We build 300 mm dry etchers and keep installed ones running. We need an air-driven wafer lifter that stands in a vacuum chamber's floor and raises and lowers one wafer beside the transfer robot.

1. Lift one 300 mm wafer (0.13 kg) by 40 mm, at up to 80 mm/s, each direction adjustable. Lowered, the wafer's underside is 105 to 110 mm above the floor. Neither height may depend on air pressure.
2. Angles run anticlockwise from 0°, seen from below. The wafer's centre is 174 mm from the port's axis at 171.4°, and returns within 0.3 mm.
3. The robot's fork enters heading 82.5°. Its slot is 125 mm wide and closes 70 mm before the wafer's centre. Its prongs are 30 mm wide and end 70 mm past it.
4. The body is lowered from inside through a 54 mm port. The floor has an O-ring, 56 x 2.5, round the port; four M5 threads on 70 mm at 45°, 135°, 215° and 315°; and two 4 mm dowel holes on 72 mm at 90° and 270°.
5. Below the floor there is a space 80 mm across and 340 mm deep. One person fits it: 2.5 kg at most.
6. Helium leak below 1e-9 mbar l/s. No grease in the vacuum. Wafers arrive at up to 120 °C.
7. The wafer can be levelled from above to 0.5 mm across its diameter, at both heights.
8. We supply air at 0.5 MPa through two 4 mm tubes, and 24 V inputs drawing 10 mA. Each end of travel is reported within its last 4 mm, on its own two-pole plug. The plugs can't be swapped.
9. 800,000 cycles before the vacuum seal is changed, without opening the air-side seals.
10. 300 a year, at €1,900 each or less. The maker is a small machining shop with sheet-metal work. It won't pay for moulds or casting dies, and assembles at a bench with hand tools.

The designer's answer:

**Everything through a 54 mm hole**

The wafer weighs 1.3 N, so the payload hardly loads the lift. The atmosphere does. Whatever seals the rod has air on one side and vacuum on the other, and the difference pushes the rod up into the chamber. The other load is a moment: the wafer sits 174 mm off the axis, which gives 0.22 N m. A plate of about 2 N at 150 mm adds 0.3, and an arm of 5 N at 50 mm adds 0.25. I design for 0.8 N m.

A sliding seal on the rod would be short and cheap, but it needs grease and drags air in with each stroke. I choose an edge-welded bellows, 15 mm inside and 30 outside, with 64 convolutions. It is 61.5 mm long with the lift down and 21.5 with it up, so it uses 40 mm of a rated 44. It is rated for a million cycles.

A cylinder beside the bellows would make the body shorter. But a 30 mm bellows and a 23 mm barrel already take 53 mm side by side, before any wall. So everything lies in line: bellows, guide, cylinder. The housing is 52 mm across, which leaves 1 mm all round in the port. The rear cap ends 229 mm below the floor, and the speed controllers on their tubes end at 299.

**The down stroke sets the bore**

The bellows' mean diameter is 22.5 mm, so its area is 398 mm² and the atmosphere pushes up with 40 N. I allow 20 N for seals and the bellows' own spring, which makes 60 N to overcome on the way down. I don't count on the weight of the moving parts, about 10 N. With a 10 mm piston rod, a 16 mm bore gives 122 mm² x 0.5 MPa = 61 N, which is no margin. A 20 mm bore gives 118 N down and 157 N up.

At each end the piston lands metal on metal, on the front head or the rear cap, so pressure can't shift the two heights. A foam ring standing 1.5 mm proud slows the last of the travel. Closing it takes about 17 N/mm x 1.5 mm = 26 N, so the lower stop is reached at any pressure above (60 + 26) / 236 = 0.36 MPa. The barrel's wall is about 1.5 mm, and its hoop stress is 0.5 x 10 / 1.5 = 3.3 MPa. The weakest section of the piston rod is the 3.8 mm thread relief: 118 N over 11.3 mm² is 10 MPa.

Both air ports must face down, inside the port's circle. The up port feeds the rear chamber straight through the cap. The down air crosses to the front through a 6 mm tube beside the barrel, passes two flats on the front head, and flows along the 1.5 mm gap between head and barrel. The barrel itself then needs no port for a seal to cross.

**Keeping a wafer level and in place**

Two plain bushes would be the cheapest guide. With 0.03 mm of play over 33 mm they let the rod tilt by 0.9 mrad, or 0.27 mm across the wafer, and they don't stop it turning. One preloaded 10 mm ball spline does both jobs. It runs on the air side, where it may be greased; with the lift up, a 2 mm vent hole in the housing faces the bare spline.

The nut is keyed, but 0.02 mm of play at the key's 10.5 mm radius would move the wafer by 0.33 mm. A set screw on the key therefore holds the nut against its bore. Every other link is also clocked by its shape: flange dowels, a dowel from guide holder to housing, a flat on the spline's stub, a forked rod root over a cross pin, and a flat under the arm's screws. A T-slot coupling with 0.3 mm of side play each way keeps the moment off the piston.

The fork decides the plate. A straight arm to the wafer would cross the inner prong's path. So the arm runs sideways first, and a hook-shaped plate reaches over past the prong tips. The plate is 113 mm wide, which leaves 6 mm to each prong and 2.7 mm at the hook's inner corner. It is 4 mm thick. The wafer's weight bends its 28.5 mm bridge by roughly 0.9 mrad, so the lift must be levelled with a wafer on it.

For levelling, a milled seat lies between arm and plate. Screws at its tip tilt it about a 2 mm web, and screws in its foot tilt it the other way. Three loose jacks under the plate would level it too, but would not hold its direction.

**Making 300 a year without dies**

The price and the ban on dies point the same way: turned bar, milled blocks and laser-cut sheet. The housing, barrel, piston, rear cap, arm, seat and plate are 6061. The housing holds about 150 cm³, so it weighs 0.41 kg; in steel it would weigh 1.2 kg and take the lifter to about 3 kg. The rod, the collar and the fixed ring are 316, because they are welded and face vacuum. Each bellows weld gets a thin turned lip. The barrel is reamed, honed, hard anodised and polished. The cover is 0.8 mm sheet rolled into an open tube, with keyholes, so it costs a cut and a roll.

The wafer rests on three turned PPSU pads, good for 180 °C. I buy the bellows, spline, seals, bushes, switches, sockets and air fittings.

**Two ends, two plugs**

A tail rod from the collar carries a cam past two microswitches. Its ramps trip each switch 2 mm before the stop. The switches sit in a slot and can be set. Their four wires loop outside the cover to two sockets with different keys. No wire moves with the lift.

**Assembly and the bellows change**

Rod, bellows, collar and ring are welded and leak-tested first. With the spline and its holder they form a cartridge that enters the housing from below. A push on the spline shaft seats the ring, because the collar's hub meets it before the bellows is solid. Coupling, piston, barrel and cap follow, then rail and cover. The arm, seat and plate go on once the flange is bolted down.

To change the bellows, the arm and the cover come off, the joint, side and ring screws come out, and everything behind the housing is drawn out in one piece. The cylinder stays shut. On refitting, though, the piston's upper stop ends the push 1.5 mm before the new ring is home, so the ring must be drawn up the rest of the way from above. Its top lies flush with the housing and offers nothing to grip, so it has two blind M3 holes there for a puller. The puller is a hollowed disc that slips over the rod and stands on the housing's rim; one is to come with each new bellows, but it isn't in the model yet and must be drawn before release. Three turns of its two screws lift the ring by the 1.5 mm. I allow 200 N for the ring's dry O-ring, so each screw carries 100 N over 5 mm², or 20 MPa.

**Check against the brief**

1. Stroke and heights: met, 40 mm, with the wafer at 107.5 (105 to 110 allowed) and 147.5 mm. There is no separate height trim. Speed: to be tested; 80 mm/s needs 25 cm³/s of compressed air. Adjustment: met, one speed controller for each direction.
2. Wafer centre: position met; return within 0.3 mm to be tested.
3. Fork: met, 2.7 mm at the closest point.
4. Port and floor: met for the metal parts. The wires must be tucked in while the body passes, and the sleeves on the switch terminals clear the port by only 0.6 mm, so this is to be tested.
5. Space: met, 299 mm of 340 deep and about 66 of 80 across the wires. Mass: met by estimate, 2.2 kg of 2.5.
6. Leak: to be tested. Grease: met; it stays on the air side. Heat: met at the pads, 180 °C against 120; the rest of the lifter is to be tested.
7. Level: to be tested. Between the two heights the spline shaft's bending changes by 0.8 N m x 40 mm / EI = 0.34 mrad, or 0.1 mm across the wafer.
8. Air and signals: met, 2 mm before each stop. A 3 A contact switching only 10 mA needs a life test, and its minimum load must be checked first; if 10 mA lies below it, both switches need gold contacts.
9. Life: the bellows' rating covers it, a million cycles against 800,000; the air seals and switches are to be tested. The change leaves the cylinder shut; seating the new ring with the puller is to be tested.
10. Price: not costed. One spline nut, bar and sheet parts, and no dies serve it, but the parts list must be priced against €1,900 before release. Hand tools don't cover the TIG welds and the leak test; who does them must be settled.

One weakness remains. There is no brake. If the air is dropped under vacuum, 40 N up against 10 N of weight can raise the plate, with only friction to hold it. This stays open: either a pilot-operated check valve must trap the air on the down side, or the host's valve must keep it supplied. Which one is a question for the buyer, still unanswered.

design.py (build123d, millimetres) builds the pieces and their assembly, and ends with product, the parts list, where each made piece names the folder of its shop programs. Its other words: bodies: what moves as one, the first standing still; joins: how the copies of a body hold; joints: a tree, each at 0 in the pose drawn; stops: copies that meet at the end of a range; followers: pushed along until they touch; springs: their two ends; cables: drawn only; order: each copy with the way it comes from, and how far; show: about six seconds of the product at work; stands: false if it is held, hung or bolted down; mounted: what a wall, door or bench holds; bends: pressed aside as the other moves; part_of: the larger machine; yearly: how many are made in a year; spec: the ratings, loads, sizes and flows of such a product; drives: what moves each axis; tools: tool points with their payload; tolerances: datums, sizes and fits that matter, by piece. Part 1 of 2:

FILE: design.py
"""Pneumatic vacuum wafer lifter: bore 20, stroke 40, bellows seal, ball spline guide, two end switches."""
import math

from build123d import *


# A station (_AT) is a distance along the rod from the flange's underside, toward the air fittings.
# A round piece has its Z along the rod and its front face at z = 0. Angles start at the flange's flat.
# A turned outline lists its corners as (diameter, z) or (diameter, z, chamfer); a groove is (diameter, z, width).

# ---- Lift axis and standard sizes
BORE, STROKE, DROP, ROD_D = 20, 40, 5, 10  # the rod stands DROP above its lower stop
RISE = STROKE - DROP
BAR = 5  # air pressure
SLIP, PRESS, BUSH_PRESS, EDGE = 0.04, 0.03, 0.04, 0.5  # play taken off a sliding diameter; interference of pins and of bushes; usual chamfer
PITCH = {2: 0.4, 2.5: 0.45, 3: 0.5, 4: 0.7, 5: 0.8, 6: 1}  # ISO 261 coarse
CLEAR = {2.5: 2.9, 3: 3.4, 4: 4.5, 5: 5.5}  # ISO 273 medium
COUNTERBORE = {3: 6, 4: 7.5}
POINT = 0.3  # height of a drill's point, in diameters
KEY_FIT = 0.01  # play of a key or pin in its slot
ARM_TURN, CLAMP_ANGLE = -7.5, 192  # the arm against the flange; its set screws against the arm
GUIDE_TURN = ARM_TURN + CLAMP_ANGLE  # the rod's flat and fork, the collar's pin and screws and the spline's key all lie in this one plane

# ---- Housing
# The body is let down through a 54 port in the chamber's floor. The flange's underside seats on that floor, its two dowels enter it,
# and its plain land seals on the floor's own O-ring (ISO 3601, 56 x 2.5, FKM)
FLANGE_D, FLANGE_T, FLANGE_FLAT, SEAL_LAND_D = 80, 15, 32.5, 59
SPIGOT_D, SPIGOT_H = 39, 10
HOUSING_D, HOUSING_L = 52, 114
SPIGOT_AT = -FLANGE_T - SPIGOT_H
RING_D, RING_SEAT_AT, RING_RAMP, BELLOWS_ROOM_D = 30, -11, (0.55, 1.5), 40  # a ramp (rise, length) leads the ring's O-ring in
HOLDER_D, HOLDER_AT = 42, 65.5
MOUNT_PCD, MOUNT_ANGLES = 70, (45, 135, 215, 315)  # four M5 screws into the floor; the third stands off the pattern, so that it mounts one way only
DOWEL_D, DOWEL_L, DOWEL_PCD, DOWEL_ANGLES = 4, 22, 72, (90, 270)  # pressed in until flush with the flange's top
RING_SCREW_AT, RING_SCREW_ANGLE = -18, 180
SIDE_SCREW_AT, SIDE_SCREW_SINK, SIDE_THREAD_L = 73, 2.8, 7
VENT_D, VENT_AT = 2, 26.5  # with the rod up it faces the bare spline, which is greased through it
JOINT_PCD, JOINT_ANGLES, JOINT_THREAD_L = 47, (0, 90, 180, 270), 8
CLOCK_ANGLE, CLOCK_R, CLOCK_AT, CLOCK_PIN_L, CLOCK_SLOT_L = 315, 23, 104.5, 10, 12  # a dowel in the guide holder enters a slot in the bore
HOUSING_OUTSIDE = [(SPIGOT_D, SPIGOT_AT, EDGE), (SPIGOT_D, -FLANGE_T), (FLANGE_D, -FLANGE_T, EDGE), (FLANGE_D, 0, EDGE), (HOUSING_D, 0, EDGE), (HOUSING_D, HOUSING_L, 0.3)]
HOUSING_INSIDE = [(RING_D, SPIGOT_AT, 0.3), (RING_D, RING_SEAT_AT - RING_RAMP[1]), (RING_D + 2 * RING_RAMP[0], RING_SEAT_AT), (BELLOWS_ROOM_D, RING_SEAT_AT),
                  (BELLOWS_ROOM_D, HOLDER_AT), (HOLDER_D, HOLDER_AT), (HOLDER_D, HOUSING_L, 0.3)]

# ---- Vacuum seal: ring, bellows, collar and lift rod
BELLOWS_ID, BELLOWS_OD, BELLOWS_SHUT, BELLOWS_FOLDS, BELLOWS_WALL = 15, 30, 21.5, 64, 0.15  # BELLOWS_SHUT: its length at the upper stop
BELLOWS_L = BELLOWS_SHUT + RISE
RING_PLUG_L, RING_RIM_D, RING_RIM_T, RING_BORE, LIP_H = RING_SEAT_AT - SPIGOT_AT, 34, 1.5, 12, 1
RING_L = RING_PLUG_L + RING_RIM_T + LIP_H
RING_GROOVE = (26.9, 9.6, 2.5)
PULLER_PCD, PULLER_ANGLES, PULLER_THREAD_L = 20, (90, 270), 5  # two blind M3 holes in the ring's top: at a bellows change a puller draws the new ring home by them
RING_SCREW_GROOVE = (28, RING_SCREW_AT - SPIGOT_AT - 3.15 / 2, 3.15)  # all round: the ring stays at the angle that the spline gives it, and the bellows isn't twisted
LIP_ROOT_D, LIP_RELIEF_W = 28, 0.6  # a relief leaves a thin lip for each of the bellows' welds
RING_RELIEF = (LIP_ROOT_D, RING_L - LIP_H, LIP_RELIEF_W)
RING_OUTSIDE = [(RING_D - SLIP, 0, EDGE), (RING_D - SLIP, RING_PLUG_L), (RING_RIM_D, RING_PLUG_L, 0.3), (RING_RIM_D, RING_L - LIP_H, 0.3), (BELLOWS_OD, RING_L - LIP_H), (BELLOWS_OD, RING_L)]
RING_INSIDE = [(RING_BORE, 0, EDGE), (RING_BORE, RING_L, 0.2)]
BELLOWS_AT = SPIGOT_AT + RING_L
# The collar's hub meets the ring 1.5 past the upper stop, before the bellows is solid: a push on the spline shaft seats the ring through it.
COLLAR_HUB_D, COLLAR_HUB_L, COLLAR_NOSE_D, COLLAR_NOSE_L = 14, BELLOWS_SHUT - 1.5, 11.2, 2  # the nose is the lip of the rod's weld
COLLAR_D, COLLAR_T, COLLAR_FLATS = 39, 10.5, 31
COLLAR_LIP_Z = COLLAR_NOSE_L + COLLAR_HUB_L
COLLAR_L = COLLAR_LIP_Z + LIP_H + COLLAR_T
COLLAR_AT = BELLOWS_AT + BELLOWS_L - COLLAR_LIP_Z
COLLAR_OUTSIDE = [(COLLAR_NOSE_D, 0), (COLLAR_NOSE_D, COLLAR_NOSE_L), (COLLAR_HUB_D, COLLAR_NOSE_L, 0.2), (COLLAR_HUB_D, COLLAR_LIP_Z), (BELLOWS_OD, COLLAR_LIP_Z),
                  (BELLOWS_OD, COLLAR_LIP_Z + LIP_H), (COLLAR_D, COLLAR_LIP_Z + LIP_H, 0.3), (COLLAR_D, COLLAR_L, 0.3)]
COLLAR_RELIEF = (LIP_ROOT_D, COLLAR_LIP_Z + LIP_H - LIP_RELIEF_W, LIP_RELIEF_W)
ROD_SOCKET_L, STUB_SOCKET_L = 17, 14.5
CROSS_PIN_D, CROSS_PIN_L, CROSS_PIN_PRESS, FORK_L = 3, 12, 0.02, 7.5  # the rod's forked root straddles the pin, which clocks it for welding
CROSS_PIN_Z, SOCKET_VENT_D, SOCKET_VENT_Z = ROD_SOCKET_L - 2.5, 1.5, ROD_SOCKET_L - 5.8
STUB_D, STUB_L, STUB_FLAT, STUB_FLAT_L, STUB_SCREW_PITCH = 8, 14, 3.2, 9, 4.8  # two set screws hold the spline's stub by a sunk flat
STUB_SCREW_ZS = [COLLAR_L - COLLAR_T / 2 + side * STUB_SCREW_PITCH / 2 for side in (-1, 1)]
ROD_TIP_AT = -106
ROD_L = COLLAR_AT + ROD_SOCKET_L - ROD_TIP_AT
ROD_FLAT, ROD_FLAT_FROM, ROD_FLAT_TO = 4.2, 1.5, 27
ROD_OUTSIDE = [(ROD_D - 0.02, 0, 0.8), (ROD_D - 0.02, ROD_L, EDGE)]

# ---- Guide: ball spline of size 10, keyed in its holder
NUT_D, NUT_L, NUT_KEY_W, NUT_KEY_L, NUT_KEY_DEPTH = 21, 33, 3, 13, 1.5
NUT_KEY_R, KEYWAY_R = NUT_D / 2 - NUT_KEY_DEPTH, 12.2
KEY_STOP_Z, KEY_STOP_L, KEY_STOP_SINK = (NUT_L - NUT_KEY_L - 3) / 2 - 0.1, 6, 4.3  # this screw stands ahead of the key and clear of the nut, which it shuts in against the lip
KEY_CLAMP_Z, KEY_CLAMP_L = NUT_L / 2, 8  # a set screw on the key holds the nut against its bore, so that the arm has no play; 0.2 N m only
JOINT_PILOT_L = 6
JOINT_AT = HOUSING_L - JOINT_PILOT_L
HOLDER_L, HOLDER_LIP_D = JOINT_AT - HOLDER_AT - 0.2, 16  # shut in between the housing's shoulder and the joint ring
HOLDER_OUTSIDE = [(HOLDER_D - SLIP, 0, 0.3), (HOLDER_D - SLIP, HOLDER_L, EDGE)]
HOLDER_INSIDE = [(NUT_D, 0, EDGE), (NUT_D, NUT_L), (HOLDER_LIP_D, NUT_L), (HOLDER_LIP_D, HOLDER_L, 0.3)]
CLOCK_HOLE_L = HOLDER_D / 2 - CLOCK_R + CLOCK_PIN_L
SPLINE_AT, SPLINE_L, SPLINE_THREAD_L = COLLAR_AT + COLLAR_L, 75, 6

# ---- Floating coupling, piston rod and piston
# Each stroke ends metal on metal, the piston's rim on the head's nose or the cap's floor; a soft bumper slows the last 1.5 of it.
BUMPER_D, BUMPER_BORE, BUMPER_T, BUMPER_SINK, BUMPER_GAP = 15, 10.5, 4, 2.5, 2  # the gap lets air behind the piston
COUPLING_AT, COUPLING_D, COUPLING_L = SPLINE_AT + SPLINE_L, 13, 12
BUTTON_W, BUTTON_T, NECK_D, NECK_L, T_SLOT_Z, T_SLOT_PLAY, FLOAT = 8, 3, 5, 3, 6.5, 0.1, 0.6  # the button's flats hold the rod while the piston is tightened
COUPLING_OUTSIDE = [(COUPLING_D, 0, EDGE), (COUPLING_D, COUPLING_L, EDGE)]
PISTON_ROD_AT = COUPLING_AT + T_SLOT_Z
PISTON_AT, PISTON_D, PISTON_L, PISTON_THREAD_D, PISTON_THREAD_L = 201, 19.7, 15, 5, 7.5
PISTON_TAP_L = PISTON_THREAD_L + 1
BLEED_W, BLEED_DEPTH = 3, 0.7  # a slot across the rim lets air in above the piston at its upper stop
SPANNER_HOLE_D, SPANNER_HOLE_DEPTH, SPANNER_HOLE_XS = 2.5, 3, (-4.7, 4.7)  # in the piston's crown, for a pin spanner
PISTON_SHOULDER = PISTON_AT + BUMPER_SINK - PISTON_ROD_AT
PISTON_ROD_L = PISTON_SHOULDER + PISTON_THREAD_L
PISTON_ROD_OUTSIDE = [(ROD_D - SLIP, 0, 0.3), (ROD_D - SLIP, PISTON_SHOULDER, 0.8), (PISTON_THREAD_D, PISTON_SHOULDER), (PISTON_THREAD_D, PISTON_ROD_L, EDGE)]
NECK_GROOVE, PISTON_ROD_RELIEF = (NECK_D, BUTTON_T, NECK_L), (3.8, PISTON_SHOULDER, 1.5)
PISTON_OUTSIDE = [(PISTON_D, 0, EDGE), (PISTON_D, PISTON_L, EDGE)]
PISTON_INSIDE = [(BUMPER_D, 0), (BUMPER_D, BUMPER_SINK), (0, BUMPER_SINK), (0, PISTON_L)]
BAND_GROOVE, PISTON_GROOVE = (18, 2, 4.15), (14, 8.5, 2.5)  # the second for a pneumatic piston seal 20 x 14
PISTON_SEAL_W, ROD_SEAL_W, LIP_PRESS = 2.2, 2.8, 0.4  # the seals' lips stand that much, on the diameter, into what they run on

# ---- Cylinder: barrel, front head, joint ring, rear cap and transfer tube
HUB_D, JOINT_T = 47, 4.5
JOINT_END_AT, JOINT_STEP_AT = 130.5, 123.5
JOINT_L = JOINT_END_AT - JOINT_AT
NOTCH_W, NOTCH_FLOOR_T, STEP_R = 5.4, 1.3, 1.6
CAP_AT, CAP_L = 212.5, 16.5
CAP_END_AT = CAP_AT + CAP_L
BARREL_D, BARREL_RAMP, BARREL_SOCKET_L = 23, (0.4, 1.5), 8.5  # its bore has no port; a ramp (rise, length) leads the piston's seal in
HEAD_AT, HEAD_PLUG_D, HEAD_PLUG_L, HEAD_D, HEAD_LIP_D = 113.5, 21, 6.5, 17, 18  # the plug's O-ring passes clear of the wider bore and its grooves
HEAD_COLLAR_T, HEAD_FLATS, HEAD_FLATS_Z, HEAD_FLATS_L = 2.5, 17.2, 6.2, 3  # air passes the collar's two flats, then flows between the head and the barrel
HEAD_L = PISTON_AT - RISE - HEAD_AT
BARREL_AT = HEAD_AT + HEAD_PLUG_L + HEAD_COLLAR_T
BARREL_L = CAP_AT + BARREL_SOCKET_L - BARREL_AT
BARREL_OUTSIDE = [(BARREL_D - SLIP, 0, 0.4), (BARREL_D - SLIP, BARREL_L, EDGE)]
BARREL_INSIDE = [(BORE + 2 * BARREL_RAMP[0], 0), (BORE, BARREL_RAMP[1]), (BORE, BARREL_L, 0.3)]
HEAD_RECESS_D, HEAD_RECESS_L, ROD_BUSH_D, ROD_BUSH_L, HEAD_BORE = 14.5, 39, 12, 8, 10.4
HEAD_OUTSIDE = [(HEAD_PLUG_D - SLIP, 0, EDGE), (HEAD_PLUG_D - SLIP, HEAD_PLUG_L), (BARREL_D - SLIP, HEAD_PLUG_L, 0.3), (BARREL_D - SLIP, HEAD_PLUG_L + HEAD_COLLAR_T, 0.3),
                (HEAD_D, HEAD_PLUG_L + HEAD_COLLAR_T), (HEAD_D, HEAD_L, 0.2)]
HEAD_INSIDE = [(HEAD_RECESS_D, 0, EDGE), (HEAD_RECESS_D, HEAD_RECESS_L), (ROD_BUSH_D, HEAD_RECESS_L, 0.3), (ROD_BUSH_D, HEAD_RECESS_L + ROD_BUSH_L), (HEAD_BORE, HEAD_RECESS_L + ROD_BUSH_L), (HEAD_BORE, HEAD_L, 0.2)]
HEAD_GROOVE, ROD_SEAL_GROOVE = (18.6, 1.5, 2), (14, HEAD_RECESS_L + ROD_BUSH_L + 1, 3.15)  # the second for a pneumatic U-cup 10 x 14
PLUG_RAMP_ATS = (117.3, 119.5)  # leads the plug's O-ring in
JOINT_OUTSIDE = [(HOLDER_D - SLIP, 0, EDGE), (HOLDER_D - SLIP, JOINT_PILOT_L), (HOUSING_D, JOINT_PILOT_L, 0.3), (HOUSING_D, JOINT_PILOT_L + JOINT_T, 0.3), (HUB_D, JOINT_PILOT_L + JOINT_T), (HUB_D, JOINT_L, 0.3)]
JOINT_INSIDE = [(HEAD_LIP_D, 0, 0.3), (HEAD_LIP_D, HEAD_AT - JOINT_AT), (HEAD_PLUG_D, HEAD_AT - JOINT_AT), (HEAD_PLUG_D, PLUG_RAMP_ATS[0] - JOINT_AT), (BARREL_D, PLUG_RAMP_ATS[1] - JOINT_AT), (BARREL_D, JOINT_L, EDGE)]
SEAL_GROOVE_D = 25.4
AIR_GROOVE, JOINT_GROOVE, CAP_GROOVE = (SEAL_GROOVE_D, HEAD_AT + HEAD_PLUG_L - JOINT_AT, 3), (SEAL_GROOVE_D, 18, 2), (SEAL_GROOVE_D, 1.8, 2)
AIR_POCKET_D, AIR_POCKET_X, AIR_HOLE_D, AIR_HOLE_L = 12, -9.8, 4, 10.5  # joins the transfer tube to the air groove
CAP_OUTSIDE = [(HUB_D, 0, 0.3), (HUB_D, CAP_L, EDGE)]
CAP_INSIDE = [(BARREL_D, 0, EDGE), (BARREL_D, BARREL_SOCKET_L), (BUMPER_D, BARREL_SOCKET_L), (BUMPER_D, BARREL_SOCKET_L + BUMPER_SINK), (0, BARREL_SOCKET_L + BUMPER_SINK), (0, CAP_L)]
TUBE_X, TUBE_D, TUBE_BORE, TUBE_SOCKET_L, TUBE_END_PLAY = -17, 6, 2.5, 6.5, 0.8
TUBE_AT = JOINT_END_AT - TUBE_SOCKET_L
TUBE_L = CAP_AT + TUBE_SOCKET_L - TUBE_END_PLAY - TUBE_AT
TUBE_OUTSIDE = [(TUBE_D - SLIP, 0, EDGE), (TUBE_D - SLIP, TUBE_L, EDGE)]
TUBE_INSIDE = [(TUBE_BORE, 0), (TUBE_BORE, TUBE_L)]
TUBE_GROOVES = [(4.5, 2, 1.3), (4.5, TUBE_L - 3.3, 1.3)]
PORTS, PORT_THREAD_L, PORT_DEPTH = (0, -15), 5.5, 10.5  # M5 ports: up on the axis, down beside it
CAP_AIR_HOLE_L = 9  # joins the down port to the transfer tube
TIE_PCD, TIE_ANGLES, TIE_L, TIE_SINK, TIE_THREAD_L = 36, (150, 330), 100, 7, 10

CAM_AT, CAM_L, CAM_BORE, CAM_D, CAM_BOSS_R, CAM_LIMB_X, CAM_LIMB_Y = 167.5, 25, 24, 30.6, 5.5, -8.5, -9.5
CAM_FACE_X, CAM_LUG_X, CAM_LUG_Y, CAM_RAMP_L, CAM_RAMP_ANGLE, CAM_FILLET = 5.1, 11, -19.8, 4, 40, 5.3
CAM_WINDOW_X, CAM_WINDOW_Z, CAM_WINDOW_L, CAM_WINDOW_R, CAM_BUSH_D, CAM_BUSH_L = -14, 9, 11, 3.2, 8, 10
TAIL_Y, TAIL_D, TAIL_HOLE_D, TAIL_WAY_D, TAIL_BOSS_R, TAIL_FLOOR_T = 16.5, 5, 5.8, 6, 4.5, 5
TAIL_STUD_D, TAIL_STUD_L, TAIL_TAP_L, CAM_HOLE_D = 4, 5.5, 6.5, 3.2  # a stud in the collar; an M3 screw draws the cam onto its whole end face
TAIL_FLATS, TAIL_FLATS_AT, TAIL_FLATS_L = 4, 150, 8  # for a spanner
TAIL_AT = SPLINE_AT - TAIL_STUD_L
TAIL_L = CAM_AT + CAM_L - TAIL_FLOOR_T - TAIL_AT
TAIL_OUTSIDE = [(TAIL_STUD_D, 0, EDGE), (TAIL_STUD_D, TAIL_STUD_L), (TAIL_D, TAIL_STUD_L), (TAIL_D, TAIL_L, 0.1)]
TAIL_RELIEF = (3.1, TAIL_STUD_L - 1.3, 1.3)

# ---- Switch rail, switches and sockets
RAIL_T, RAIL_BEND_R, RAIL_SEAT_Y, RAIL_X0, RAIL_X1 = 1.5, 1.5, -13, -20.5, -5.5
RAIL_AT, RAIL_L = JOINT_STEP_AT + 0.2, 120.8
RAIL_FACE_Y, RAIL_WALL_X, JOINT_FLAT_Y = RAIL_SEAT_Y - RAIL_T, RAIL_X1 + 0.3, -15.5
RAIL_SCREWS, RAIL_THREAD_L = ((-16.5, 126.8), (-12.5, 221)), 5.3  # x, station
TAB_TOP_Y, TAB_X1, RAIL_CORNER_R = -5.2, 9.5, 1.5
TAB_FOOT_L = 4.5  # the bend runs under both sockets, on a foot that takes the push of a plug
SOCKET_XS, SOCKET_W, SOCKET_H, SOCKET_Y, SOCKET_FRONT, SOCKET_BACK, SOCKET_PITCH, SOCKET_PLAY = (-13, 2.8), 8.6, 5.4, -9.9, 5.5, 13, 3.7, 0.15
SOCKET_KEYS = (0.8, -0.8)  # down, up
SWITCH_ATS, SWITCH_X, SWITCH_PITCH = (142, 188), -8.3, 9.5  # up, down
SWITCH_L, SWITCH_T, SWITCH_H, SWITCH_BASE = 19.8, 6.4, 9.5, -2.9  # subminiature size
SWITCH_Y = RAIL_FACE_Y - SWITCH_T / 2
SWITCH_SLOT_W, SWITCH_SLOT_L = 2.3, 64
LEVER_PIVOT, ROLLER, ROLLER_D, LEVER_W = (-8.5, 5.4), (4.8, 13.7), 4.8, 3.6  # the roller trips at 14.5 from the holes, and the cam takes it on to 13.5
TERMINALS, TERMINAL_L, TERMINAL_W, TERMINAL_T = (-8, 0.8, 8), 3.5, 2.2, 0.5  # common, normally open, normally closed
SLEEVE_D, SLEEVE_L, WIRE_D = 2.9, 7, 1.4  # AWG 24
NUT_PLATE_L, NUT_PLATE_W, NUT_PLATE_T = 15, 5, 2

# ---- Cover
COVER_AT, COVER_L, COVER_T, COVER_FROM, COVER_WRAP, COVER_CORNER_R = 118.7, 109.5, 0.8, 255, 310, 2
COVER_SCREW_ANGLES, COVER_SCREW_ATS, COVER_THREAD_L = (194, 284), (121.2, 224), 3.9
KEYHOLE_D, KEYHOLE_STEP = 5.4, 4.4

# ---- Air fittings, for tube of 4 mm; the speed controllers hang on their soft tubes and are drawn straight
# They swivel in their push-in joints: with their needles turned away, the way into both signal sockets is straight.
HOSE_D, HOSE_BORE, HOSE_GRIP, HOSE_FREE = 4, 2.5, 11, 12
FITTING_D, FITTING_L, FITTING_THREAD_L, RELEASE_D, RELEASE_L = 8, 14.5, 3.5, 9, 3.2
THROTTLE_D, THROTTLE_L, THROTTLE_BLOCK_L, THROTTLE_UP, THROTTLE_DOWN, THROTTLE_KNOB = 10.5, 34, 22, 6.5, 10.5, 20
FITTING_SEAM = (FITTING_D - 0.5, FITTING_L - 1.6, 0.4)
RELEASE_NECK_D, FERRULE_L, GLAND_D, GLAND_L, KNOB_D, KNOB_L, KNOB_FLUTES = 6.4, 1.8, 6, 6, 5.2, 4, 18
THROTTLE_AT = CAP_END_AT + FITTING_L + 2 * RELEASE_L + HOSE_FREE

# ---- Arm, levelling seat and hook plate: X and Y are the plate's own, Z runs along the rod
ARM_AT, ARM_T, SEAT_T, BED_DEPTH, ARM_EDGE = -68, 30, 12, 3.5, 0.4  # ARM_AT is the arm's underside
PLATE_T, PLATE_EDGES = 4, (0.5, 0.3)  # chamfers above and below
TIP_Y, BACK_X, SIDE_X, NECK_X, HEEL_Y, FOOT_Y = 114.5, -22, 34, -11.3, -7.5, 7
TIP, SHOULDER, WAIST, KNEE = (-10, TIP_Y), (SIDE_X, 30.5), (NECK_X, 19.5), (BACK_X, 49.5)
CLAMP_ATS, CLAMP_MOUTH_D, CLAMP_SCREW_L, ARM_FILLET = (-83, -101.5), 4.8, 5, 8.5
CLAMP_FACE = -NECK_X * math.cos(math.radians(CLAMP_ANGLE - 180)) - FOOT_Y * math.sin(math.radians(CLAMP_ANGLE - 180))
HEEL_X = NECK_X + (FOOT_Y - HEEL_Y) * math.tan(math.radians(CLAMP_ANGLE - 180))
ARM_CORNERS = [(HEEL_X, HEEL_Y), (SIDE_X - 2.5, HEEL_Y), (SIDE_X, HEEL_Y + 2.5), SHOULDER, TIP, (BACK_X, TIP_Y), KNEE, (*WAIST, ARM_FILLET), (NECK_X, FOOT_Y)]
RIB_Y, BOSS_X, LEDGE_DEPTH, LEDGE_R, ARM_VENT_D = 0.5, 14, 10, 3.5, 3
RIB_SCREW_X, RIB_THREAD_L = 24, 6.5  # it draws the seat's foot against the rib, which sets the plate's direction
SEAT_CORNERS = [(NECK_X, FOOT_Y), (SIDE_X, FOOT_Y), *ARM_CORNERS[3:8]]
HINGE_Y, HINGE_W, HINGE_T, HINGE_DEPTH, SEAT_GAP = 17.5, 4, 2, 2, 0.4
FOOT_SCREW_Y, FOOT_SINK = 11.3, 3.5
FOOT_SCREWS, FOOT_JACKS = [[(x, FOOT_SCREW_Y) for x in xs] for xs in ((0.5, 15.5), (-6.5, 29.5))]  # two pull screws between two push screws
PUSH_SCREW, PULL_SCREW, PULL_SINK = (-15.5, 107), (-10.5, 96), 8.3
PLATE_SCREWS, COUNTERSINK_D = [(-15, 84), (-3, 72), (-13, 62), (7, 42)], 9.2
WAFER_CENTRE, HOOK_R, OPENING_D, PAD_PCD, PAD_ANGLES = (-174, 3.3), 56.5, 57, 103, (30, 150, 270)
BRIDGE_Y, CLIP, HOOK_FILLET, ROOT_X = 86, 27.5, 24, -42
KEY_X, KEY_FILLET, KEY_PLAY, KEY_DEPTH = 4.6, 3.5, 0.2, 8
NOTCH_Y, INNER_KEY_Y, ROOT_END_YS = 58.5, 33.7, (44, 25)
PLATE_PIN_D, PLATE_PIN_L, PLATE_PIN_Y = 3, 12, 71.5  # it stands in the plate's open outer notch, flush with the seat's underside
PLATE_PIN = (KEY_X + KEY_PLAY + PLATE_PIN_D / 2, PLATE_PIN_Y)
PAD_D, PAD_H, PAD_STEM_D, PAD_STEM_L, PAD_PRESS = 6, 2, 3, 3.6, 0.05
PAD_OUTSIDE = [(PAD_D, 0, 1.2), (PAD_D, PAD_H), (PAD_STEM_D + PAD_PRESS, PAD_H), (PAD_STEM_D + PAD_PRESS, PAD_H + PAD_STEM_L, 0.3)]
TOP_AT = ARM_AT - ARM_T - SEAT_T


def polar(r, angle, centre=(0, 0)):
    return centre[0] + r * math.cos(math.radians(angle)), centre[1] + r * math.sin(math.radians(angle))


def on_line(a, b, y):
    """The point of the line from a to b at that y."""
    return a[0] + (b[0] - a[0]) * (y - a[1]) / (b[1] - a[1]), y


def radial(angle, r, z):
    """A place on a round piece's skin, with Z pointing outward."""
    return Rot(0, 0, angle) * Pos(r, 0, z) * Rot(0, 90, 0)


def front(x, y, z=0):
    """A place on a face that looks to the front, with Z pointing outward."""
    return Pos(x, y, z) * Rot(180, 0, 0)


def below(x, y, z):
    """A place on a face that looks toward -Y, with Z pointing outward."""
    return Pos(x, y, z) * Rot(90, 0, 0)


def section(outside, inside=None):
    """The half section of a turned piece as (diameter, z), with its chamfers cut."""
    corners = outside + (inside or [(0, outside[0][1]), (0, outside[-1][1])])[::-1]
    points = []
    for before, (d, z, *chamfer), after in zip(corners[-1:] + corners, corners, corners[1:] + corners[:1]):
        for other in (before, after) if chamfer else ():
            share = chamfer[0] / math.hypot((other[0] - d) / 2, other[1] - z)
            points.append((d + (other[0] - d) * share, z + (other[1] - z) * share))
        points += [] if chamfer else [(d, z)]
    return points


def half(outside, inside=None):
    """That section as a face, ready to be revolved about Z."""
    return Face(Wire.make_polygon([(d / 2, 0, z) for d, z in section(outside, inside)]))


def groove(root, z, width, mouth):
    """The section of a groove, from its root diameter to past its mouth."""
    return half([(max(root, mouth), z), (max(root, mouth), z + width)], [(min(root, mouth), z), (min(root, mouth), z + width)])


def outline(corners):
    """A flat face through corners (x, y) or (x, y, radius)."""
    face = Face(Wire.make_polygon([c[:2] for c in corners]))
    for x, y, *radius in corners:
        if radius:
            face = face.fillet_2d(radius[0], [face.vertices().sort_by_distance((x, y, 0))[0]])
    return face if face.normal_at().Z > 0 else -face


def drill_depth(d, thread_l):
    """How deep the tap drill's full diameter goes under a blind thread."""
    return thread_l + 1.6 * PITCH[d]


def drilled(d, depth):
    """The room of a drilled hole with its point, going down from z = 0."""
    return Solid.revolve(Face(Wire.make_polygon([(0, 0, 0), (d / 2, 0, 0), (d / 2, 0, -depth), (0, 0, -depth - POINT * d)])), 360, Axis.Z)


def tapped(d, thread_l):
    """The room of a blind tapped hole, going down from z = 0."""
    return drilled(d - PITCH[d], drill_depth(d, thread_l)).fuse(Solid.make_cylinder(d / 2, thread_l, Plane.XY.offset(-thread_l)))


UP, DOWN = (Align.CENTER, Align.CENTER, Align.MIN), (Align.CENTER, Align.CENTER, Align.MAX)
CUT = Mode.SUBTRACT


# ---------------------------------------------------------------- made pieces
def make_housing():
    """Its origin lies on the flange's underside."""
    with BuildPart() as housing:
        revolve(half(HOUSING_OUTSIDE, HOUSING_INSIDE), Axis.Z)
        split(bisect_by=Plane.YZ.offset(FLANGE_FLAT), keep=Keep.BOTTOM)
        with Locations([polar(MOUNT_PCD / 2, a) for a in MOUNT_ANGLES]):
            Cylinder(CLEAR[5] / 2, FLANGE_T, align=DOWN, mode=CUT)
        with Locations([polar(DOWEL_PCD / 2, a) for a in DOWEL_ANGLES]):
            Cylinder((DOWEL_D - PRESS) / 2, FLANGE_T, align=DOWN, mode=CUT)
        with Locations([(*polar(JOINT_PCD / 2, a), HOUSING_L) for a in JOINT_ANGLES]):
            add(tapped(2.5, JOINT_THREAD_L), mode=CUT)
        with BuildSketch(Plane.XY.offset(HOUSING_L)):
            with Locations(polar(CLOCK_R / 2, CLOCK_ANGLE)):
                SlotCenterToCenter(CLOCK_R, DOWEL_D + KEY_FIT, rotation=CLOCK_ANGLE)
        extrude(amount=-CLOCK_SLOT_L, mode=CUT)
        with Locations(radial(RING_SCREW_ANGLE, SPIGOT_D / 2, RING_SCREW_AT)):
            Cylinder(3 / 2, SPIGOT_D / 2, align=DOWN, mode=CUT)
        with Locations(radial(0, HOUSING_D / 2, VENT_AT)):
            Cylinder(VENT_D / 2, HOUSING_D / 2, align=DOWN, mode=CUT)
        with Locations(radial(0, HOUSING_D / 2, SIDE_SCREW_AT)):
            CounterBoreHole(CLEAR[3] / 2, COUNTERBORE[3] / 2, SIDE_SCREW_SINK, HOUSING_D / 2)
    return housing.part


def make_bellows_ring():
    with BuildPart() as ring:
        revolve(half(RING_OUTSIDE, RING_INSIDE), Axis.Z)
        for cut in (RING_SCREW_GROOVE, RING_GROOVE, RING_RELIEF):
            revolve(groove(*cut, RING_D + 1), Axis.Z, mode=CUT)
        with Locations([front(*polar(PULLER_PCD / 2, a)) for a in PULLER_ANGLES]):
            add(tapped(3, PULLER_THREAD_L), mode=CUT)
    return ring.part


TAIL_PLACE = polar(TAIL_Y, 90 - GUIDE_TURN)  # in the collar and the holder, whose X lies at GUIDE_TURN


def make_bellows_collar():
    """A web parts its two sockets, so that no leak passes the rod's weld. The cross pin and the set screws lie along X."""
    with BuildPart() as collar:
        revolve(half(COLLAR_OUTSIDE), Axis.Z)
        revolve(groove(*COLLAR_RELIEF, BELLOWS_OD + 1), Axis.Z, mode=CUT)
        revolve(half([(ROD_D + 0.6, 0), (ROD_D, 0.3), (ROD_D, ROD_SOCKET_L)]), Axis.Z, mode=CUT)
        revolve(half([(STUB_D, COLLAR_L - STUB_SOCKET_L), (STUB_D, COLLAR_L - 0.3), (STUB_D + 0.6, COLLAR_L)]), Axis.Z, mode=CUT)
        with Locations([(side * (COLLAR_FLATS + COLLAR_D) / 2, 0) for side in (-1, 1)]):
            Box(COLLAR_D, COLLAR_D, COLLAR_L, align=UP, mode=CUT)
        with Locations(radial(0, 0, CROSS_PIN_Z)):
            Cylinder((CROSS_PIN_D - CROSS_PIN_PRESS) / 2, COLLAR_D, mode=CUT)
        with Locations(radial(0, 0, SOCKET_VENT_Z)):
            Cylinder(SOCKET_VENT_D / 2, COLLAR_D, align=UP, mode=CUT)
        with Locations([radial(0, 0, z) for z in STUB_SCREW_ZS]):
            Cylinder(4 / 2, COLLAR_D, align=UP, mode=CUT)
        with Locations((*TAIL_PLACE, COLLAR_L)):
            add(tapped(TAIL_STUD_D, TAIL_STUD_L + 0.5), mode=CUT)
    return collar.part


def make_lift_rod():
    """The flat for the arm's set screws looks toward +X, and the fork in its root is slotted along X."""
    with BuildPart() as rod:
        revolve(half(ROD_OUTSIDE), Axis.Z)
        with Locations((ROD_FLAT + ROD_D / 2, 0, ROD_FLAT_FROM)):
            Box(ROD_D, ROD_D, ROD_FLAT_TO - ROD_FLAT_FROM, align=UP, mode=CUT)
        with BuildSketch(Plane.YZ):
            with Locations((0, ROD_L)):
                SlotOverall(2 * FORK_L, CROSS_PIN_D + KEY_FIT, rotation=90)
        extrude(amount=ROD_D, both=True, mode=CUT)
    return rod.part


def make_guide_holder():
    """Its keyway lies toward +X."""
    with BuildPart() as holder:
        revolve(half(HOLDER_OUTSIDE, HOLDER_INSIDE), Axis.Z)
        Box(KEYWAY_R, NUT_KEY_W + KEY_FIT, HOLDER_L, align=(Align.MIN, Align.CENTER, Align.MIN), mode=CUT)
        with Locations(TAIL_PLACE):
            Cylinder(TAIL_WAY_D / 2, HOLDER_L, align=UP, mode=CUT)
        with Locations(radial(0, HOLDER_D / 2, KEY_STOP_Z)):
            CounterBoreHole(3 / 2, COUNTERBORE[3] / 2, KEY_STOP_SINK, HOLDER_D / 2)
        with Locations(radial(0, HOLDER_D / 2, KEY_CLAMP_Z)):
            Cylinder(3 / 2, HOLDER_D / 2, align=DOWN, mode=CUT)
        with Locations(radial(-GUIDE_TURN, HOLDER_D / 2, SIDE_SCREW_AT - HOLDER_AT)):
            add(tapped(3, SIDE_THREAD_L), mode=CUT)
        with Locations(radial(CLOCK_ANGLE - GUIDE_TURN, HOLDER_D / 2, CLOCK_AT - HOLDER_AT)):
            Cylinder((DOWEL_D - PRESS) / 2, CLOCK_HOLE_L, align=DOWN, mode=CUT)
    return holder.part


def make_coupling():
    with BuildPart() as coupling:
        revolve(half(COUPLING_OUTSIDE), Axis.Z)
        Cylinder(6 / 2, COUPLING_L, align=UP, mode=CUT)
        with Locations((0, 0, T_SLOT_Z)):
            Box(COUPLING_D, BUTTON_W + FLOAT, BUTTON_T + T_SLOT_PLAY, align=UP, mode=CUT)
            Box(COUPLING_D, NECK_D + 2 * FLOAT, COUPLING_L, align=UP, mode=CUT)
    return coupling.part


def make_piston_rod():
    with BuildPart() as rod:
        revolve(half(PISTON_ROD_OUTSIDE), Axis.Z)
        for cut in (NECK_GROOVE, PISTON_ROD_RELIEF):
            revolve(groove(*cut, ROD_D), Axis.Z, mode=CUT)
        with Locations([(0, side * (BUTTON_W + ROD_D) / 2) for side in (-1, 1)]):
            Box(ROD_D, ROD_D, BUTTON_T, align=UP, mode=CUT)
    return rod.part


def make_piston():
    with BuildPart() as piston:
        revolve(half(PISTON_OUTSIDE, PISTON_INSIDE), Axis.Z)
        for cut in (PISTON_GROOVE, BAND_GROOVE):
            revolve(groove(*cut, BORE), Axis.Z, mode=CUT)
        Box(BORE, BLEED_W, BLEED_DEPTH, align=UP, mode=CUT)
        with Locations(front(0, 0, BUMPER_SINK)):
            add(tapped(PISTON_THREAD_D, PISTON_TAP_L), mode=CUT)
        with Locations([(x, 0, PISTON_L) for x in SPANNER_HOLE_XS]):
            add(drilled(SPANNER_HOLE_D, SPANNER_HOLE_DEPTH), mode=CUT)
    return piston.part


def make_front_head():
    with BuildPart() as head:
        revolve(half(HEAD_OUTSIDE, HEAD_INSIDE), Axis.Z)
        revolve(groove(*HEAD_GROOVE, BARREL_D), Axis.Z, mode=CUT)
        revolve(groove(*ROD_SEAL_GROOVE, ROD_D), Axis.Z, mode=CUT)
        with Locations([(side * (HEAD_FLATS + BARREL_D) / 2, 0, HEAD_FLATS_Z) for side in (-1, 1)]):
            Box(BARREL_D, BARREL_D, HEAD_FLATS_L, align=UP, mode=CUT)
    return head.part


def make_barrel():
    with BuildPart() as barrel:
        revolve(half(BARREL_OUTSIDE, BARREL_INSIDE), Axis.Z)
    return barrel.part


def make_joint_ring():
    step_z = JOINT_STEP_AT - JOINT_AT
    with BuildPart() as ring:
        revolve(half(JOINT_OUTSIDE, JOINT_INSIDE), Axis.Z)
        for cut in (AIR_GROOVE, JOINT_GROOVE):
            revolve(groove(*cut, BORE), Axis.Z, mode=CUT)
        with Locations((AIR_POCKET_X, 0, AIR_GROOVE[1])):
            Cylinder(AIR_POCKET_D / 2, AIR_GROOVE[2], align=UP, mode=CUT)
        with BuildSketch(Plane.XY.offset(JOINT_PILOT_L + NOTCH_FLOOR_T)):
            with PolarLocations(JOINT_PCD / 2 + NOTCH_W / 2, len(JOINT_ANGLES)):
                SlotCenterToCenter(NOTCH_W, NOTCH_W)
        extrude(amount=JOINT_L, mode=CUT)
        with Locations([polar(JOINT_PCD / 2, a) for a in JOINT_ANGLES]):
            Cylinder(CLEAR[2.5] / 2, JOINT_L, align=UP, mode=CUT)
        with Locations((0, TAIL_Y)):
            Cylinder(TAIL_HOLE_D / 2, JOINT_L, align=UP, mode=CUT)
        with Locations((TUBE_X, 0, JOINT_L)):
            Cylinder(TUBE_D / 2, TUBE_SOCKET_L, align=DOWN, mode=CUT)
            add(drilled(AIR_HOLE_D, AIR_HOLE_L), mode=CUT)
        with Locations([(*polar(TIE_PCD / 2, a), JOINT_L) for a in TIE_ANGLES]):
            add(tapped(4, TIE_THREAD_L), mode=CUT)
        with Locations((0, JOINT_FLAT_Y, step_z)):
            Box(HUB_D, HUB_D, JOINT_L, align=(Align.CENTER, Align.MAX, Align.MIN), mode=CUT)
        with BuildSketch(Plane.XZ.offset(-RAIL_SEAT_Y)):
            add(outline([(-HUB_D, step_z), (RAIL_WALL_X, step_z, STEP_R), (RAIL_WALL_X, 2 * JOINT_L), (-HUB_D, 2 * JOINT_L)]))
        extrude(amount=HUB_D, mode=CUT)
        with Locations(below(RAIL_SCREWS[0][0], RAIL_SEAT_Y, RAIL_SCREWS[0][1] - JOINT_AT)):
            add(tapped(3, RAIL_THREAD_L), mode=CUT)
        with Locations([radial(a, HUB_D / 2, COVER_SCREW_ATS[0] - JOINT_AT) for a in COVER_SCREW_ANGLES]):
            add(tapped(2.5, COVER_THREAD_L), mode=CUT)
    return ring.part


def make_rear_cap():
    with BuildPart() as cap:
        revolve(half(CAP_OUTSIDE, CAP_INSIDE), Axis.Z)
        revolve(groove(*CAP_GROOVE, BORE), Axis.Z, mode=CUT)
        with Locations(front(TUBE_X, 0)):
            Cylinder(TUBE_D / 2, TUBE_SOCKET_L, align=DOWN, mode=CUT)
            add(drilled(AIR_HOLE_D, CAP_AIR_HOLE_L), mode=CUT)
        with Locations([(x, 0, CAP_L) for x in PORTS]):
            add(drilled(5 - PITCH[5], PORT_DEPTH), mode=CUT)
            Cylinder(5 / 2, PORT_THREAD_L, align=DOWN, mode=CUT)
        with Locations([(*polar(TIE_PCD / 2, a), CAP_L) for a in TIE_ANGLES]):
            CounterBoreHole(CLEAR[4] / 2, COUNTERBORE[4] / 2, TIE_SINK, CAP_L)
        with Locations((RAIL_WALL_X, RAIL_SEAT_Y)):
            Box(HUB_D, HUB_D, CAP_L, align=(Align.MAX, Align.MAX, Align.MIN), mode=CUT)
        with Locations(below(RAIL_SCREWS[1][0], RAIL_SEAT_Y, RAIL_SCREWS[1][1] - CAP_AT)):
            add(tapped(3, RAIL_THREAD_L), mode=CUT)
        with Locations([radial(a, HUB_D / 2, COVER_SCREW_ATS[1] - CAP_AT) for a in COVER_SCREW_ANGLES]):
            add(tapped(2.5, COVER_THREAD_L), mode=CUT)
    return cap.part


def make_transfer_tube():
    with BuildPart() as tube:
        revolve(half(TUBE_OUTSIDE, TUBE_INSIDE), Axis.Z)
        for cut in TUBE_GROOVES:
            revolve(groove(*cut, TUBE_D), Axis.Z, mode=CUT)
    return tube.part


def make_bumper():
    with BuildPart() as bumper:
        with BuildSketch():
            Circle(BUMPER_D / 2 - 0.05)
            Circle(BUMPER_BORE / 2, mode=CUT)
            Rectangle(BUMPER_D, BUMPER_GAP, align=(Align.MIN, Align.CENTER), mode=CUT)
        extrude(amount=BUMPER_T)
    return bumper.part


def make_tail_rod():
    with BuildPart() as rod:
        revolve(half(TAIL_OUTSIDE), Axis.Z)
        revolve(groove(*TAIL_RELIEF, TAIL_D), Axis.Z, mode=CUT)
        with Locations((0, 0, TAIL_L)):
            add(tapped(3, TAIL_TAP_L), mode=CUT)
        with Locations([(side * (TAIL_FLATS + TAIL_D) / 2, 0, TAIL_FLATS_AT - TAIL_AT) for side in (-1, 1)]):
            Box(TAIL_D, TAIL_D, TAIL_FLATS_L, align=UP, mode=CUT)
    return rod.part


def cam_sketch():
    """A horseshoe round the barrel, open toward the rail, with bosses for the transfer tube and the tail rod."""
    with BuildSketch() as cam:
        Circle(CAM_D / 2)
        with Locations((TUBE_X, 0)):
            Circle(CAM_BOSS_R)
        with Locations((0, TAIL_Y)):
            Circle(TAIL_BOSS_R)
        with Locations((CAM_FACE_X, CAM_LUG_Y)):
            Rectangle(CAM_LUG_X - CAM_FACE_X, -CAM_LUG_Y, align=(Align.MIN, Align.MIN))
        fillet([v for v in cam.vertices() if abs(math.hypot(v.X, v.Y) - CAM_D / 2) < 0.01 and (v.Y > CAM_LIMB_Y or v.X > CAM_FACE_X + 1) and v.X < CAM_D / 2 - 1], CAM_FILLET)
        Circle(CAM_BORE / 2, mode=CUT)
        with Locations((CAM_FACE_X, CAM_LIMB_Y)):
            Rectangle(CAM_D, CAM_D, align=(Align.MAX, Align.MAX), mode=CUT)
        with Locations((CAM_LIMB_X, 0)):
            Rectangle(-CAM_LIMB_X, CAM_D, align=(Align.MIN, Align.MAX), mode=CUT)
    return cam.sketch


CAM_RAMP_H = CAM_RAMP_L * math.tan(math.radians(CAM_RAMP_ANGLE))
CAM_WINDOW = [(-HUB_D, CAM_WINDOW_Z), (CAM_WINDOW_X, CAM_WINDOW_Z, CAM_WINDOW_R), (CAM_WINDOW_X, CAM_WINDOW_Z + CAM_WINDOW_L, CAM_WINDOW_R), (-HUB_D, CAM_WINDOW_Z + CAM_WINDOW_L)]


def make_switch_cam():
    with BuildPart() as cam:
        extrude(cam_sketch(), CAM_L, dir=(0, 0, 1))
        with BuildSketch(Plane.XZ.offset(-CAM_LIMB_Y)):
            for z, way in ((0, 1), (CAM_L, -1)):
                add(outline([(CAM_FACE_X, z), (CAM_FACE_X + CAM_RAMP_H, z), (CAM_FACE_X, z + way * CAM_RAMP_L)]))
        extrude(amount=CAM_D, mode=CUT)
        with BuildSketch(Plane.XZ):
            add(outline(CAM_WINDOW))
        extrude(amount=CAM_D, both=True, mode=CUT)
        with Locations((TUBE_X, 0)):
            Cylinder(CAM_BUSH_D / 2, CAM_L, align=UP, mode=CUT)
        with Locations(front(0, TAIL_Y)):
            CounterBoreHole(CAM_HOLE_D / 2, (TAIL_D + 0.2) / 2, CAM_L - TAIL_FLOOR_T, CAM_L)
    return cam.part


RAIL_BEND_Z = RAIL_L - RAIL_T - RAIL_BEND_R
SWITCH_SLOT_Z = sum(SWITCH_ATS) / 2 - RAIL_AT
RAIL_FOOT_Z = RAIL_BEND_Z - TAB_FOOT_L
RAIL_CORNERS = [(0, RAIL_X0, RAIL_CORNER_R), (0, RAIL_X1, RAIL_CORNER_R), (RAIL_FOOT_Z, RAIL_X1, RAIL_CORNER_R), (RAIL_FOOT_Z, TAB_X1, RAIL_CORNER_R)]  # z, x
WINDOW_W, WINDOW_H = SOCKET_W + 2 * SOCKET_PLAY, SOCKET_H + 2 * SOCKET_PLAY


def make_switch_rail():
    """A strip with a slot for the switches; its rear end is bent up into a tab for the two sockets."""
    with BuildPart() as rail:
        with BuildSketch(Plane.YZ.offset(RAIL_X0)):
            add(outline([(RAIL_FACE_Y, 0), (RAIL_SEAT_Y, 0), (RAIL_SEAT_Y, RAIL_L - RAIL_T, RAIL_BEND_R), (TAB_TOP_Y, RAIL_L - RAIL_T), (TAB_TOP_Y, RAIL_L), (RAIL_FACE_Y, RAIL_L, RAIL_BEND_R + RAIL_T)]))
        extrude(amount=TAB_X1 - RAIL_X0)
        with BuildSketch(Plane.ZX):
            add(outline([*RAIL_CORNERS, (RAIL_L, TAB_X1), (RAIL_L, RAIL_X0)]))
        extrude(amount=-HUB_D, mode=Mode.INTERSECT)
        with Locations([(x, SOCKET_Y + WINDOW_H / 2, RAIL_BEND_Z) for x in SOCKET_XS]):
            Box(WINDOW_W, HUB_D, HUB_D, align=(Align.CENTER, Align.MAX, Align.MIN), mode=CUT)
        with BuildSketch(Plane.XZ.offset(-RAIL_SEAT_Y)):
            with Locations([(x, at - RAIL_AT) for x, at in RAIL_SCREWS]):
                Circle(CLEAR[3] / 2)
            with Locations((SWITCH_X, SWITCH_SLOT_Z)):
                SlotCenterToCenter(SWITCH_SLOT_L, SWITCH_SLOT_W, rotation=90)
        extrude(amount=RAIL_T, mode=CUT)
    return rail.part


def make_nut_plate():
    with BuildPart() as plate:
        with BuildSketch():
            RectangleRounded(NUT_PLATE_L, NUT_PLATE_W, 1)
            with GridLocations(SWITCH_PITCH, 0, 2, 1):
                Circle(2 / 2, mode=CUT)
        extrude(amount=NUT_PLATE_T)
    return plate.part


COVER_SCREW_ZS = [at - COVER_AT for at in COVER_SCREW_ATS]

def make_cover():
    """Rolled sheet. It is pushed forward under its four screws: open slots in front, keyholes behind."""
    r = HUB_D / 2
    with BuildPart() as cover:
        revolve(groove(HUB_D, 0, COVER_L, HUB_D + 2 * COVER_T).rotate(Axis.Z, COVER_FROM), Axis.Z, COVER_WRAP)
        fillet([e for e in cover.edges().filter_by(GeomType.LINE) if e.length < 2 * COVER_T], COVER_CORNER_R)
        for angle in COVER_SCREW_ANGLES:
            with BuildSketch(Plane((*polar(r - 1, angle), 0), x_dir=(0, 0, 1), z_dir=(*polar(1, angle), 0))):
                SlotCenterToCenter(2 * COVER_SCREW_ZS[0] + 1, CLEAR[2.5])
                with Locations((COVER_SCREW_ZS[1] - KEYHOLE_STEP / 2, 0)):
                    SlotCenterToCenter(KEYHOLE_STEP, CLEAR[2.5])
                with Locations((COVER_SCREW_ZS[1] - KEYHOLE_STEP, 0)):
                    Circle(KEYHOLE_D / 2)
            extrude(amount=COVER_T + 2, mode=CUT)
    return cover.part


ARM_H = ARM_T + SEAT_T
ROD_BORE_L, FOOT_THREAD_L, PULL_THREAD_L = ARM_AT - ROD_TIP_AT, 9, 10
LEDGE = [(BOSS_X, HEEL_Y - 10), (SIDE_X + 10, HEEL_Y - 10), (SIDE_X + 10, RIB_Y), (BOSS_X, RIB_Y, LEDGE_R)]


def make_arm():
    """Its origin lies in its underside, on the rod's axis; the top is at -ARM_H."""
    with BuildPart() as arm:
        extrude(outline(ARM_CORNERS), ARM_H, dir=(0, 0, -1))
        chamfer(arm.faces().sort_by(Axis.Z)[-1].edges(), ARM_EDGE)
        with Locations((0, FOOT_Y, -ARM_T)):
            Box(4 * SIDE_X, TIP_Y, SEAT_T, align=(Align.CENTER, Align.MIN, Align.MAX), mode=CUT)
        extrude(outline(LEDGE).moved(Pos(0, 0, -ARM_H)), LEDGE_DEPTH, dir=(0, 0, 1), mode=CUT)
        revolve(half([(ROD_D, -ROD_BORE_L), (ROD_D, -EDGE), (ROD_D + 2 * EDGE, 0)]), Axis.Z, mode=CUT)
        Cylinder(ARM_VENT_D / 2, ARM_H, align=DOWN, mode=CUT)
        with Locations([radial(CLAMP_ANGLE, CLAMP_FACE, at - ARM_AT) for at in CLAMP_ATS]):
            CounterSinkHole(4 / 2, CLAMP_MOUTH_D / 2, CLAMP_FACE, 90)
        with Locations([front(x, y, -ARM_T) for x, y in FOOT_SCREWS]):
            add(tapped(3, FOOT_THREAD_L), mode=CUT)
        with Locations(front(*PULL_SCREW, -ARM_T)):
            add(tapped(4, PULL_THREAD_L), mode=CUT)
        with Locations(below(RIB_SCREW_X, RIB_Y, -ARM_T - SEAT_T / 2)):
            Cylinder(CLEAR[3] / 2, FOOT_Y - RIB_Y, align=DOWN, mode=CUT)
    return arm.part


# The plate's root has a notch in each side and ends in a cross bar; the seat's key fills the inner notch, and a pin stands in the outer one.
ARM_SLOPE = math.degrees(math.atan2(SHOULDER[0] - TIP[0], TIP[1] - SHOULDER[1]))
NOTCH = on_line(TIP, SHOULDER, NOTCH_Y)
NOTCH_ROOT = (KEY_X, NOTCH_Y - (NOTCH[0] - KEY_X) * math.tan(math.radians(ARM_SLOPE)))
INNER_KEY = [on_line(KNEE, WAIST, INNER_KEY_Y), KNEE]
INNER_KEY_ROOTS = [polar(KEY_DEPTH, ARM_SLOPE, p) for p in INNER_KEY]
ROOT_END = [on_line(TIP, SHOULDER, ROOT_END_YS[0]), on_line(KNEE, WAIST, ROOT_END_YS[1])]


def seat_lands():
    """What stands up round the plate's root: the wall behind the cross bar and the key, each drawn on past the seat's sides."""
    out = lambda p, way: polar(way * KEY_DEPTH, ARM_SLOPE, p)
    lands = [[out(ROOT_END[0], 1), out(ROOT_END[1], -1), (BACK_X, 0), (SIDE_X + KEY_DEPTH, 0)],
             [out(INNER_KEY[0], -1), (*INNER_KEY_ROOTS[0], KEY_FILLET), (*INNER_KEY_ROOTS[1], KEY_FILLET), out(INNER_KEY[1], -1)]]
    return [Face(outline(land).outer_wire().offset_2d(-KEY_PLAY)) for land in lands]


def make_levelling_seat():
    """Its top is at z = 0. Two grooves leave a web, about which the screws at its tip tilt the plate; those in its foot tilt it the other way."""
    with BuildPart() as seat:
        extrude(outline(SEAT_CORNERS), SEAT_T, dir=(0, 0, 1))
        with BuildSketch():
            Rectangle(4 * SIDE_X, 4 * TIP_Y)
            add(seat_lands(), mode=CUT)
            split(bisect_by=Plane.XZ.offset(-HINGE_Y), keep=Keep.BOTTOM)
        extrude(amount=BED_DEPTH, mode=CUT)
        with Locations((0, HINGE_Y, SEAT_T)):
            Box(4 * SIDE_X, TIP_Y, SEAT_GAP, align=(Align.CENTER, Align.MIN, Align.MAX), mode=CUT)
        with BuildSketch(Plane.YZ):
            with Locations((HINGE_Y, HINGE_DEPTH - SEAT_T / 2), (HINGE_Y, HINGE_DEPTH + HINGE_T + SEAT_T / 2)):
                SlotOverall(SEAT_T, HINGE_W, rotation=90)
        extrude(amount=2 * SIDE_X, both=True, mode=CUT)
        with Locations([front(x, y) for x, y in FOOT_SCREWS]):
            CounterBoreHole(CLEAR[3] / 2, COUNTERBORE[3] / 2, FOOT_SINK, SEAT_T)
        with Locations(front(*PULL_SCREW)):
            CounterBoreHole(CLEAR[4] / 2, COUNTERBORE[4] / 2, PULL_SINK, SEAT_T)
        with Locations(PUSH_SCREW, *FOOT_JACKS, *PLATE_SCREWS):
            Cylinder(4 / 2, SEAT_T, align=UP, mode=CUT)
        with Locations(PLATE_PIN):
            Cylinder((PLATE_PIN_D - PRESS) / 2, SEAT_T, align=UP, mode=CUT)
        with Locations(below(RIB_SCREW_X, FOOT_Y, SEAT_T / 2)):
            add(tapped(3, RIB_THREAD_L), mode=CUT)
    return seat.part


def plate_sketch():
    x, y = WAFER_CENTRE
    with BuildSketch() as plate:
        add(outline([TIP, (x - HOOK_R + CLIP, TIP_Y), (x - HOOK_R, TIP_Y - CLIP), (x - HOOK_R, y), (x + HOOK_R, y), (x + HOOK_R, BRIDGE_Y, HOOK_FILLET), (ROOT_X, BRIDGE_Y, 8),
                     INNER_KEY[1], (*INNER_KEY_ROOTS[1], KEY_FILLET), (*INNER_KEY_ROOTS[0], KEY_FILLET), INNER_KEY[0], ROOT_END[1], ROOT_END[0],
                     NOTCH, (*NOTCH_ROOT, KEY_FILLET), (KEY_X, TIP_Y - (KEY_X - TIP[0]) / math.tan(math.radians(ARM_SLOPE)))]))
        with Locations(WAFER_CENTRE):
            Circle(HOOK_R)
    return plate.sketch


PADS = [polar(PAD_PCD / 2, a, WAFER_CENTRE) for a in PAD_ANGLES]


def make_hook_plate():
    """Its top is at z = 0."""
    with BuildPart() as plate:
        extrude(plate_sketch(), PLATE_T, dir=(0, 0, 1))
        with Locations(WAFER_CENTRE):
            Cylinder(OPENING_D / 2, PLATE_T, align=UP, mode=CUT)
        for side, size in zip((0, -1), PLATE_EDGES):
            chamfer(plate.faces().sort_by(Axis.Z)[side].edges(), size)
        for places, d in ((PADS, PAD_STEM_D), ([PUSH_SCREW, PULL_SCREW], CLEAR[4])):
            with Locations(places):
                Cylinder(d / 2, PLATE_T, align=UP, mode=CUT)
        with Locations([front(x, y) for x, y in PLATE_SCREWS]):
            CounterSinkHole(CLEAR[4] / 2, COUNTERSINK_D / 2, PLATE_T, 90)
    return plate.part


def make_wafer_pad():
    with BuildPart() as pad:
        revolve(half(PAD_OUTSIDE), Axis.Z)
    return pad.part


# ---------------------------------------------------------------- bought parts
def make_cap_screw(d, length):
    """ISO 4762."""
    head, key = {2.5: (4.5, 2), 3: (5.5, 2.5), 4: (7, 3)}[d]
    with BuildPart() as screw:
        revolve(half([(d, -length, 0.12 * d), (d, 0), (head, 0), (head, d, 0.1 * d)]), Axis.Z)
        with BuildSketch(Plane.XY.offset(d)):
            RegularPolygon(key / 2, 6, major_radius=False)
        extrude(amount=-0.55 * d, mode=CUT)
    return screw.part


def make_pan_screw(d, length):
    """ISO 7045, with a cross recess; the M2.5 has a low head."""
    head, high = {2: (4, 1.6), 2.5: (4.7, 1.4), 3: (5.6, 2.4)}[d]
    with BuildPart() as screw:
        revolve(half([(d, -length, 0.12 * d), (d, 0), (head, 0), (head, high)]), Axis.Z)
        fillet(screw.edges().sort_by(Axis.Z)[-1], 0.6 * high)
        with BuildSketch(Plane.XY.offset(high)):
            Rectangle(0.55 * head, 0.14 * head)
            Rectangle(0.14 * head, 0.55 * head)
        extrude(amount=-0.6 * high, mode=CUT)
    return screw.part


def make_countersunk_screw(length):
    """ISO 10642, M4."""
    with BuildPart() as screw:
        revolve(half([(4, -length, 0.4), (4, -2.48), (8.96, 0)]), Axis.Z)
        with BuildSketch():
            RegularPolygon(2.5 / 2, 6, major_radius=False)
        extrude(amount=-1.8, mode=CUT)
    return screw.part


def make_set_screw(d, length):
    """ISO 4026."""
    with BuildPart() as screw:
        revolve(half([(d, -length, 0.12 * d), (d, 0)]), Axis.Z)
        with BuildSketch():
            RegularPolygon(d / 4, 6, major_radius=False)
        extrude(amount=-min(0.39 * length, 2), mode=CUT)
    return screw.part


def make_key():
    """DIN 6885 A; its length lies along X."""
    with BuildPart() as key:
        with BuildSketch():
            SlotOverall(NUT_KEY_L, NUT_KEY_W)
        extrude(amount=NUT_KEY_W)
    return key.part


def make_dowel(d, length):
    """ISO 2338."""
    with BuildPart() as dowel:
        revolve(half([(d, 0, d / 10), (d, length, d / 10)]), Axis.Z)
    return dowel.part


def make_o_ring(bore, cord):
    with BuildPart() as ring:
        Torus((bore + cord) / 2, cord / 2)
    return ring.part


def make_piston_seal():
    """Double-acting, with a lip toward each chamber; z = 0 is its middle."""
    root, lip, z = PISTON_GROOVE[0] - LIP_PRESS, BORE + LIP_PRESS, PISTON_SEAL_W / 2
    side = [(root, z), (root + 3, z), (lip - 2.2, z - 0.5), (lip - 0.6, z), (lip, z - 0.3), (BORE - 0.4, 0.2)]
    with BuildPart() as seal:
        revolve(half(side, [(d, -z) for d, z in side]), Axis.Z)
    return seal.part


def make_rod_seal():
    """U-cup, open toward +Z; z = 0 is its heel."""
    root, w = ROD_SEAL_GROOVE[0], ROD_SEAL_W
    outer = [(root - 0.2, 0), (root + LIP_PRESS, w - 0.4), (root - 0.8, w), (root - 1.7, w / 2)]
    with BuildPart() as seal:
        revolve(half(outer, [(root + ROD_D - d, z) for d, z in outer]), Axis.Z)
    return seal.part


def make_sleeve(bore, d, length):
    """Bushes, the wear band and the air tubes."""
    with BuildPart() as sleeve:
        Cylinder(d / 2, length, align=UP)
        Cylinder(bore / 2, length, align=UP, mode=CUT)
    return sleeve.part
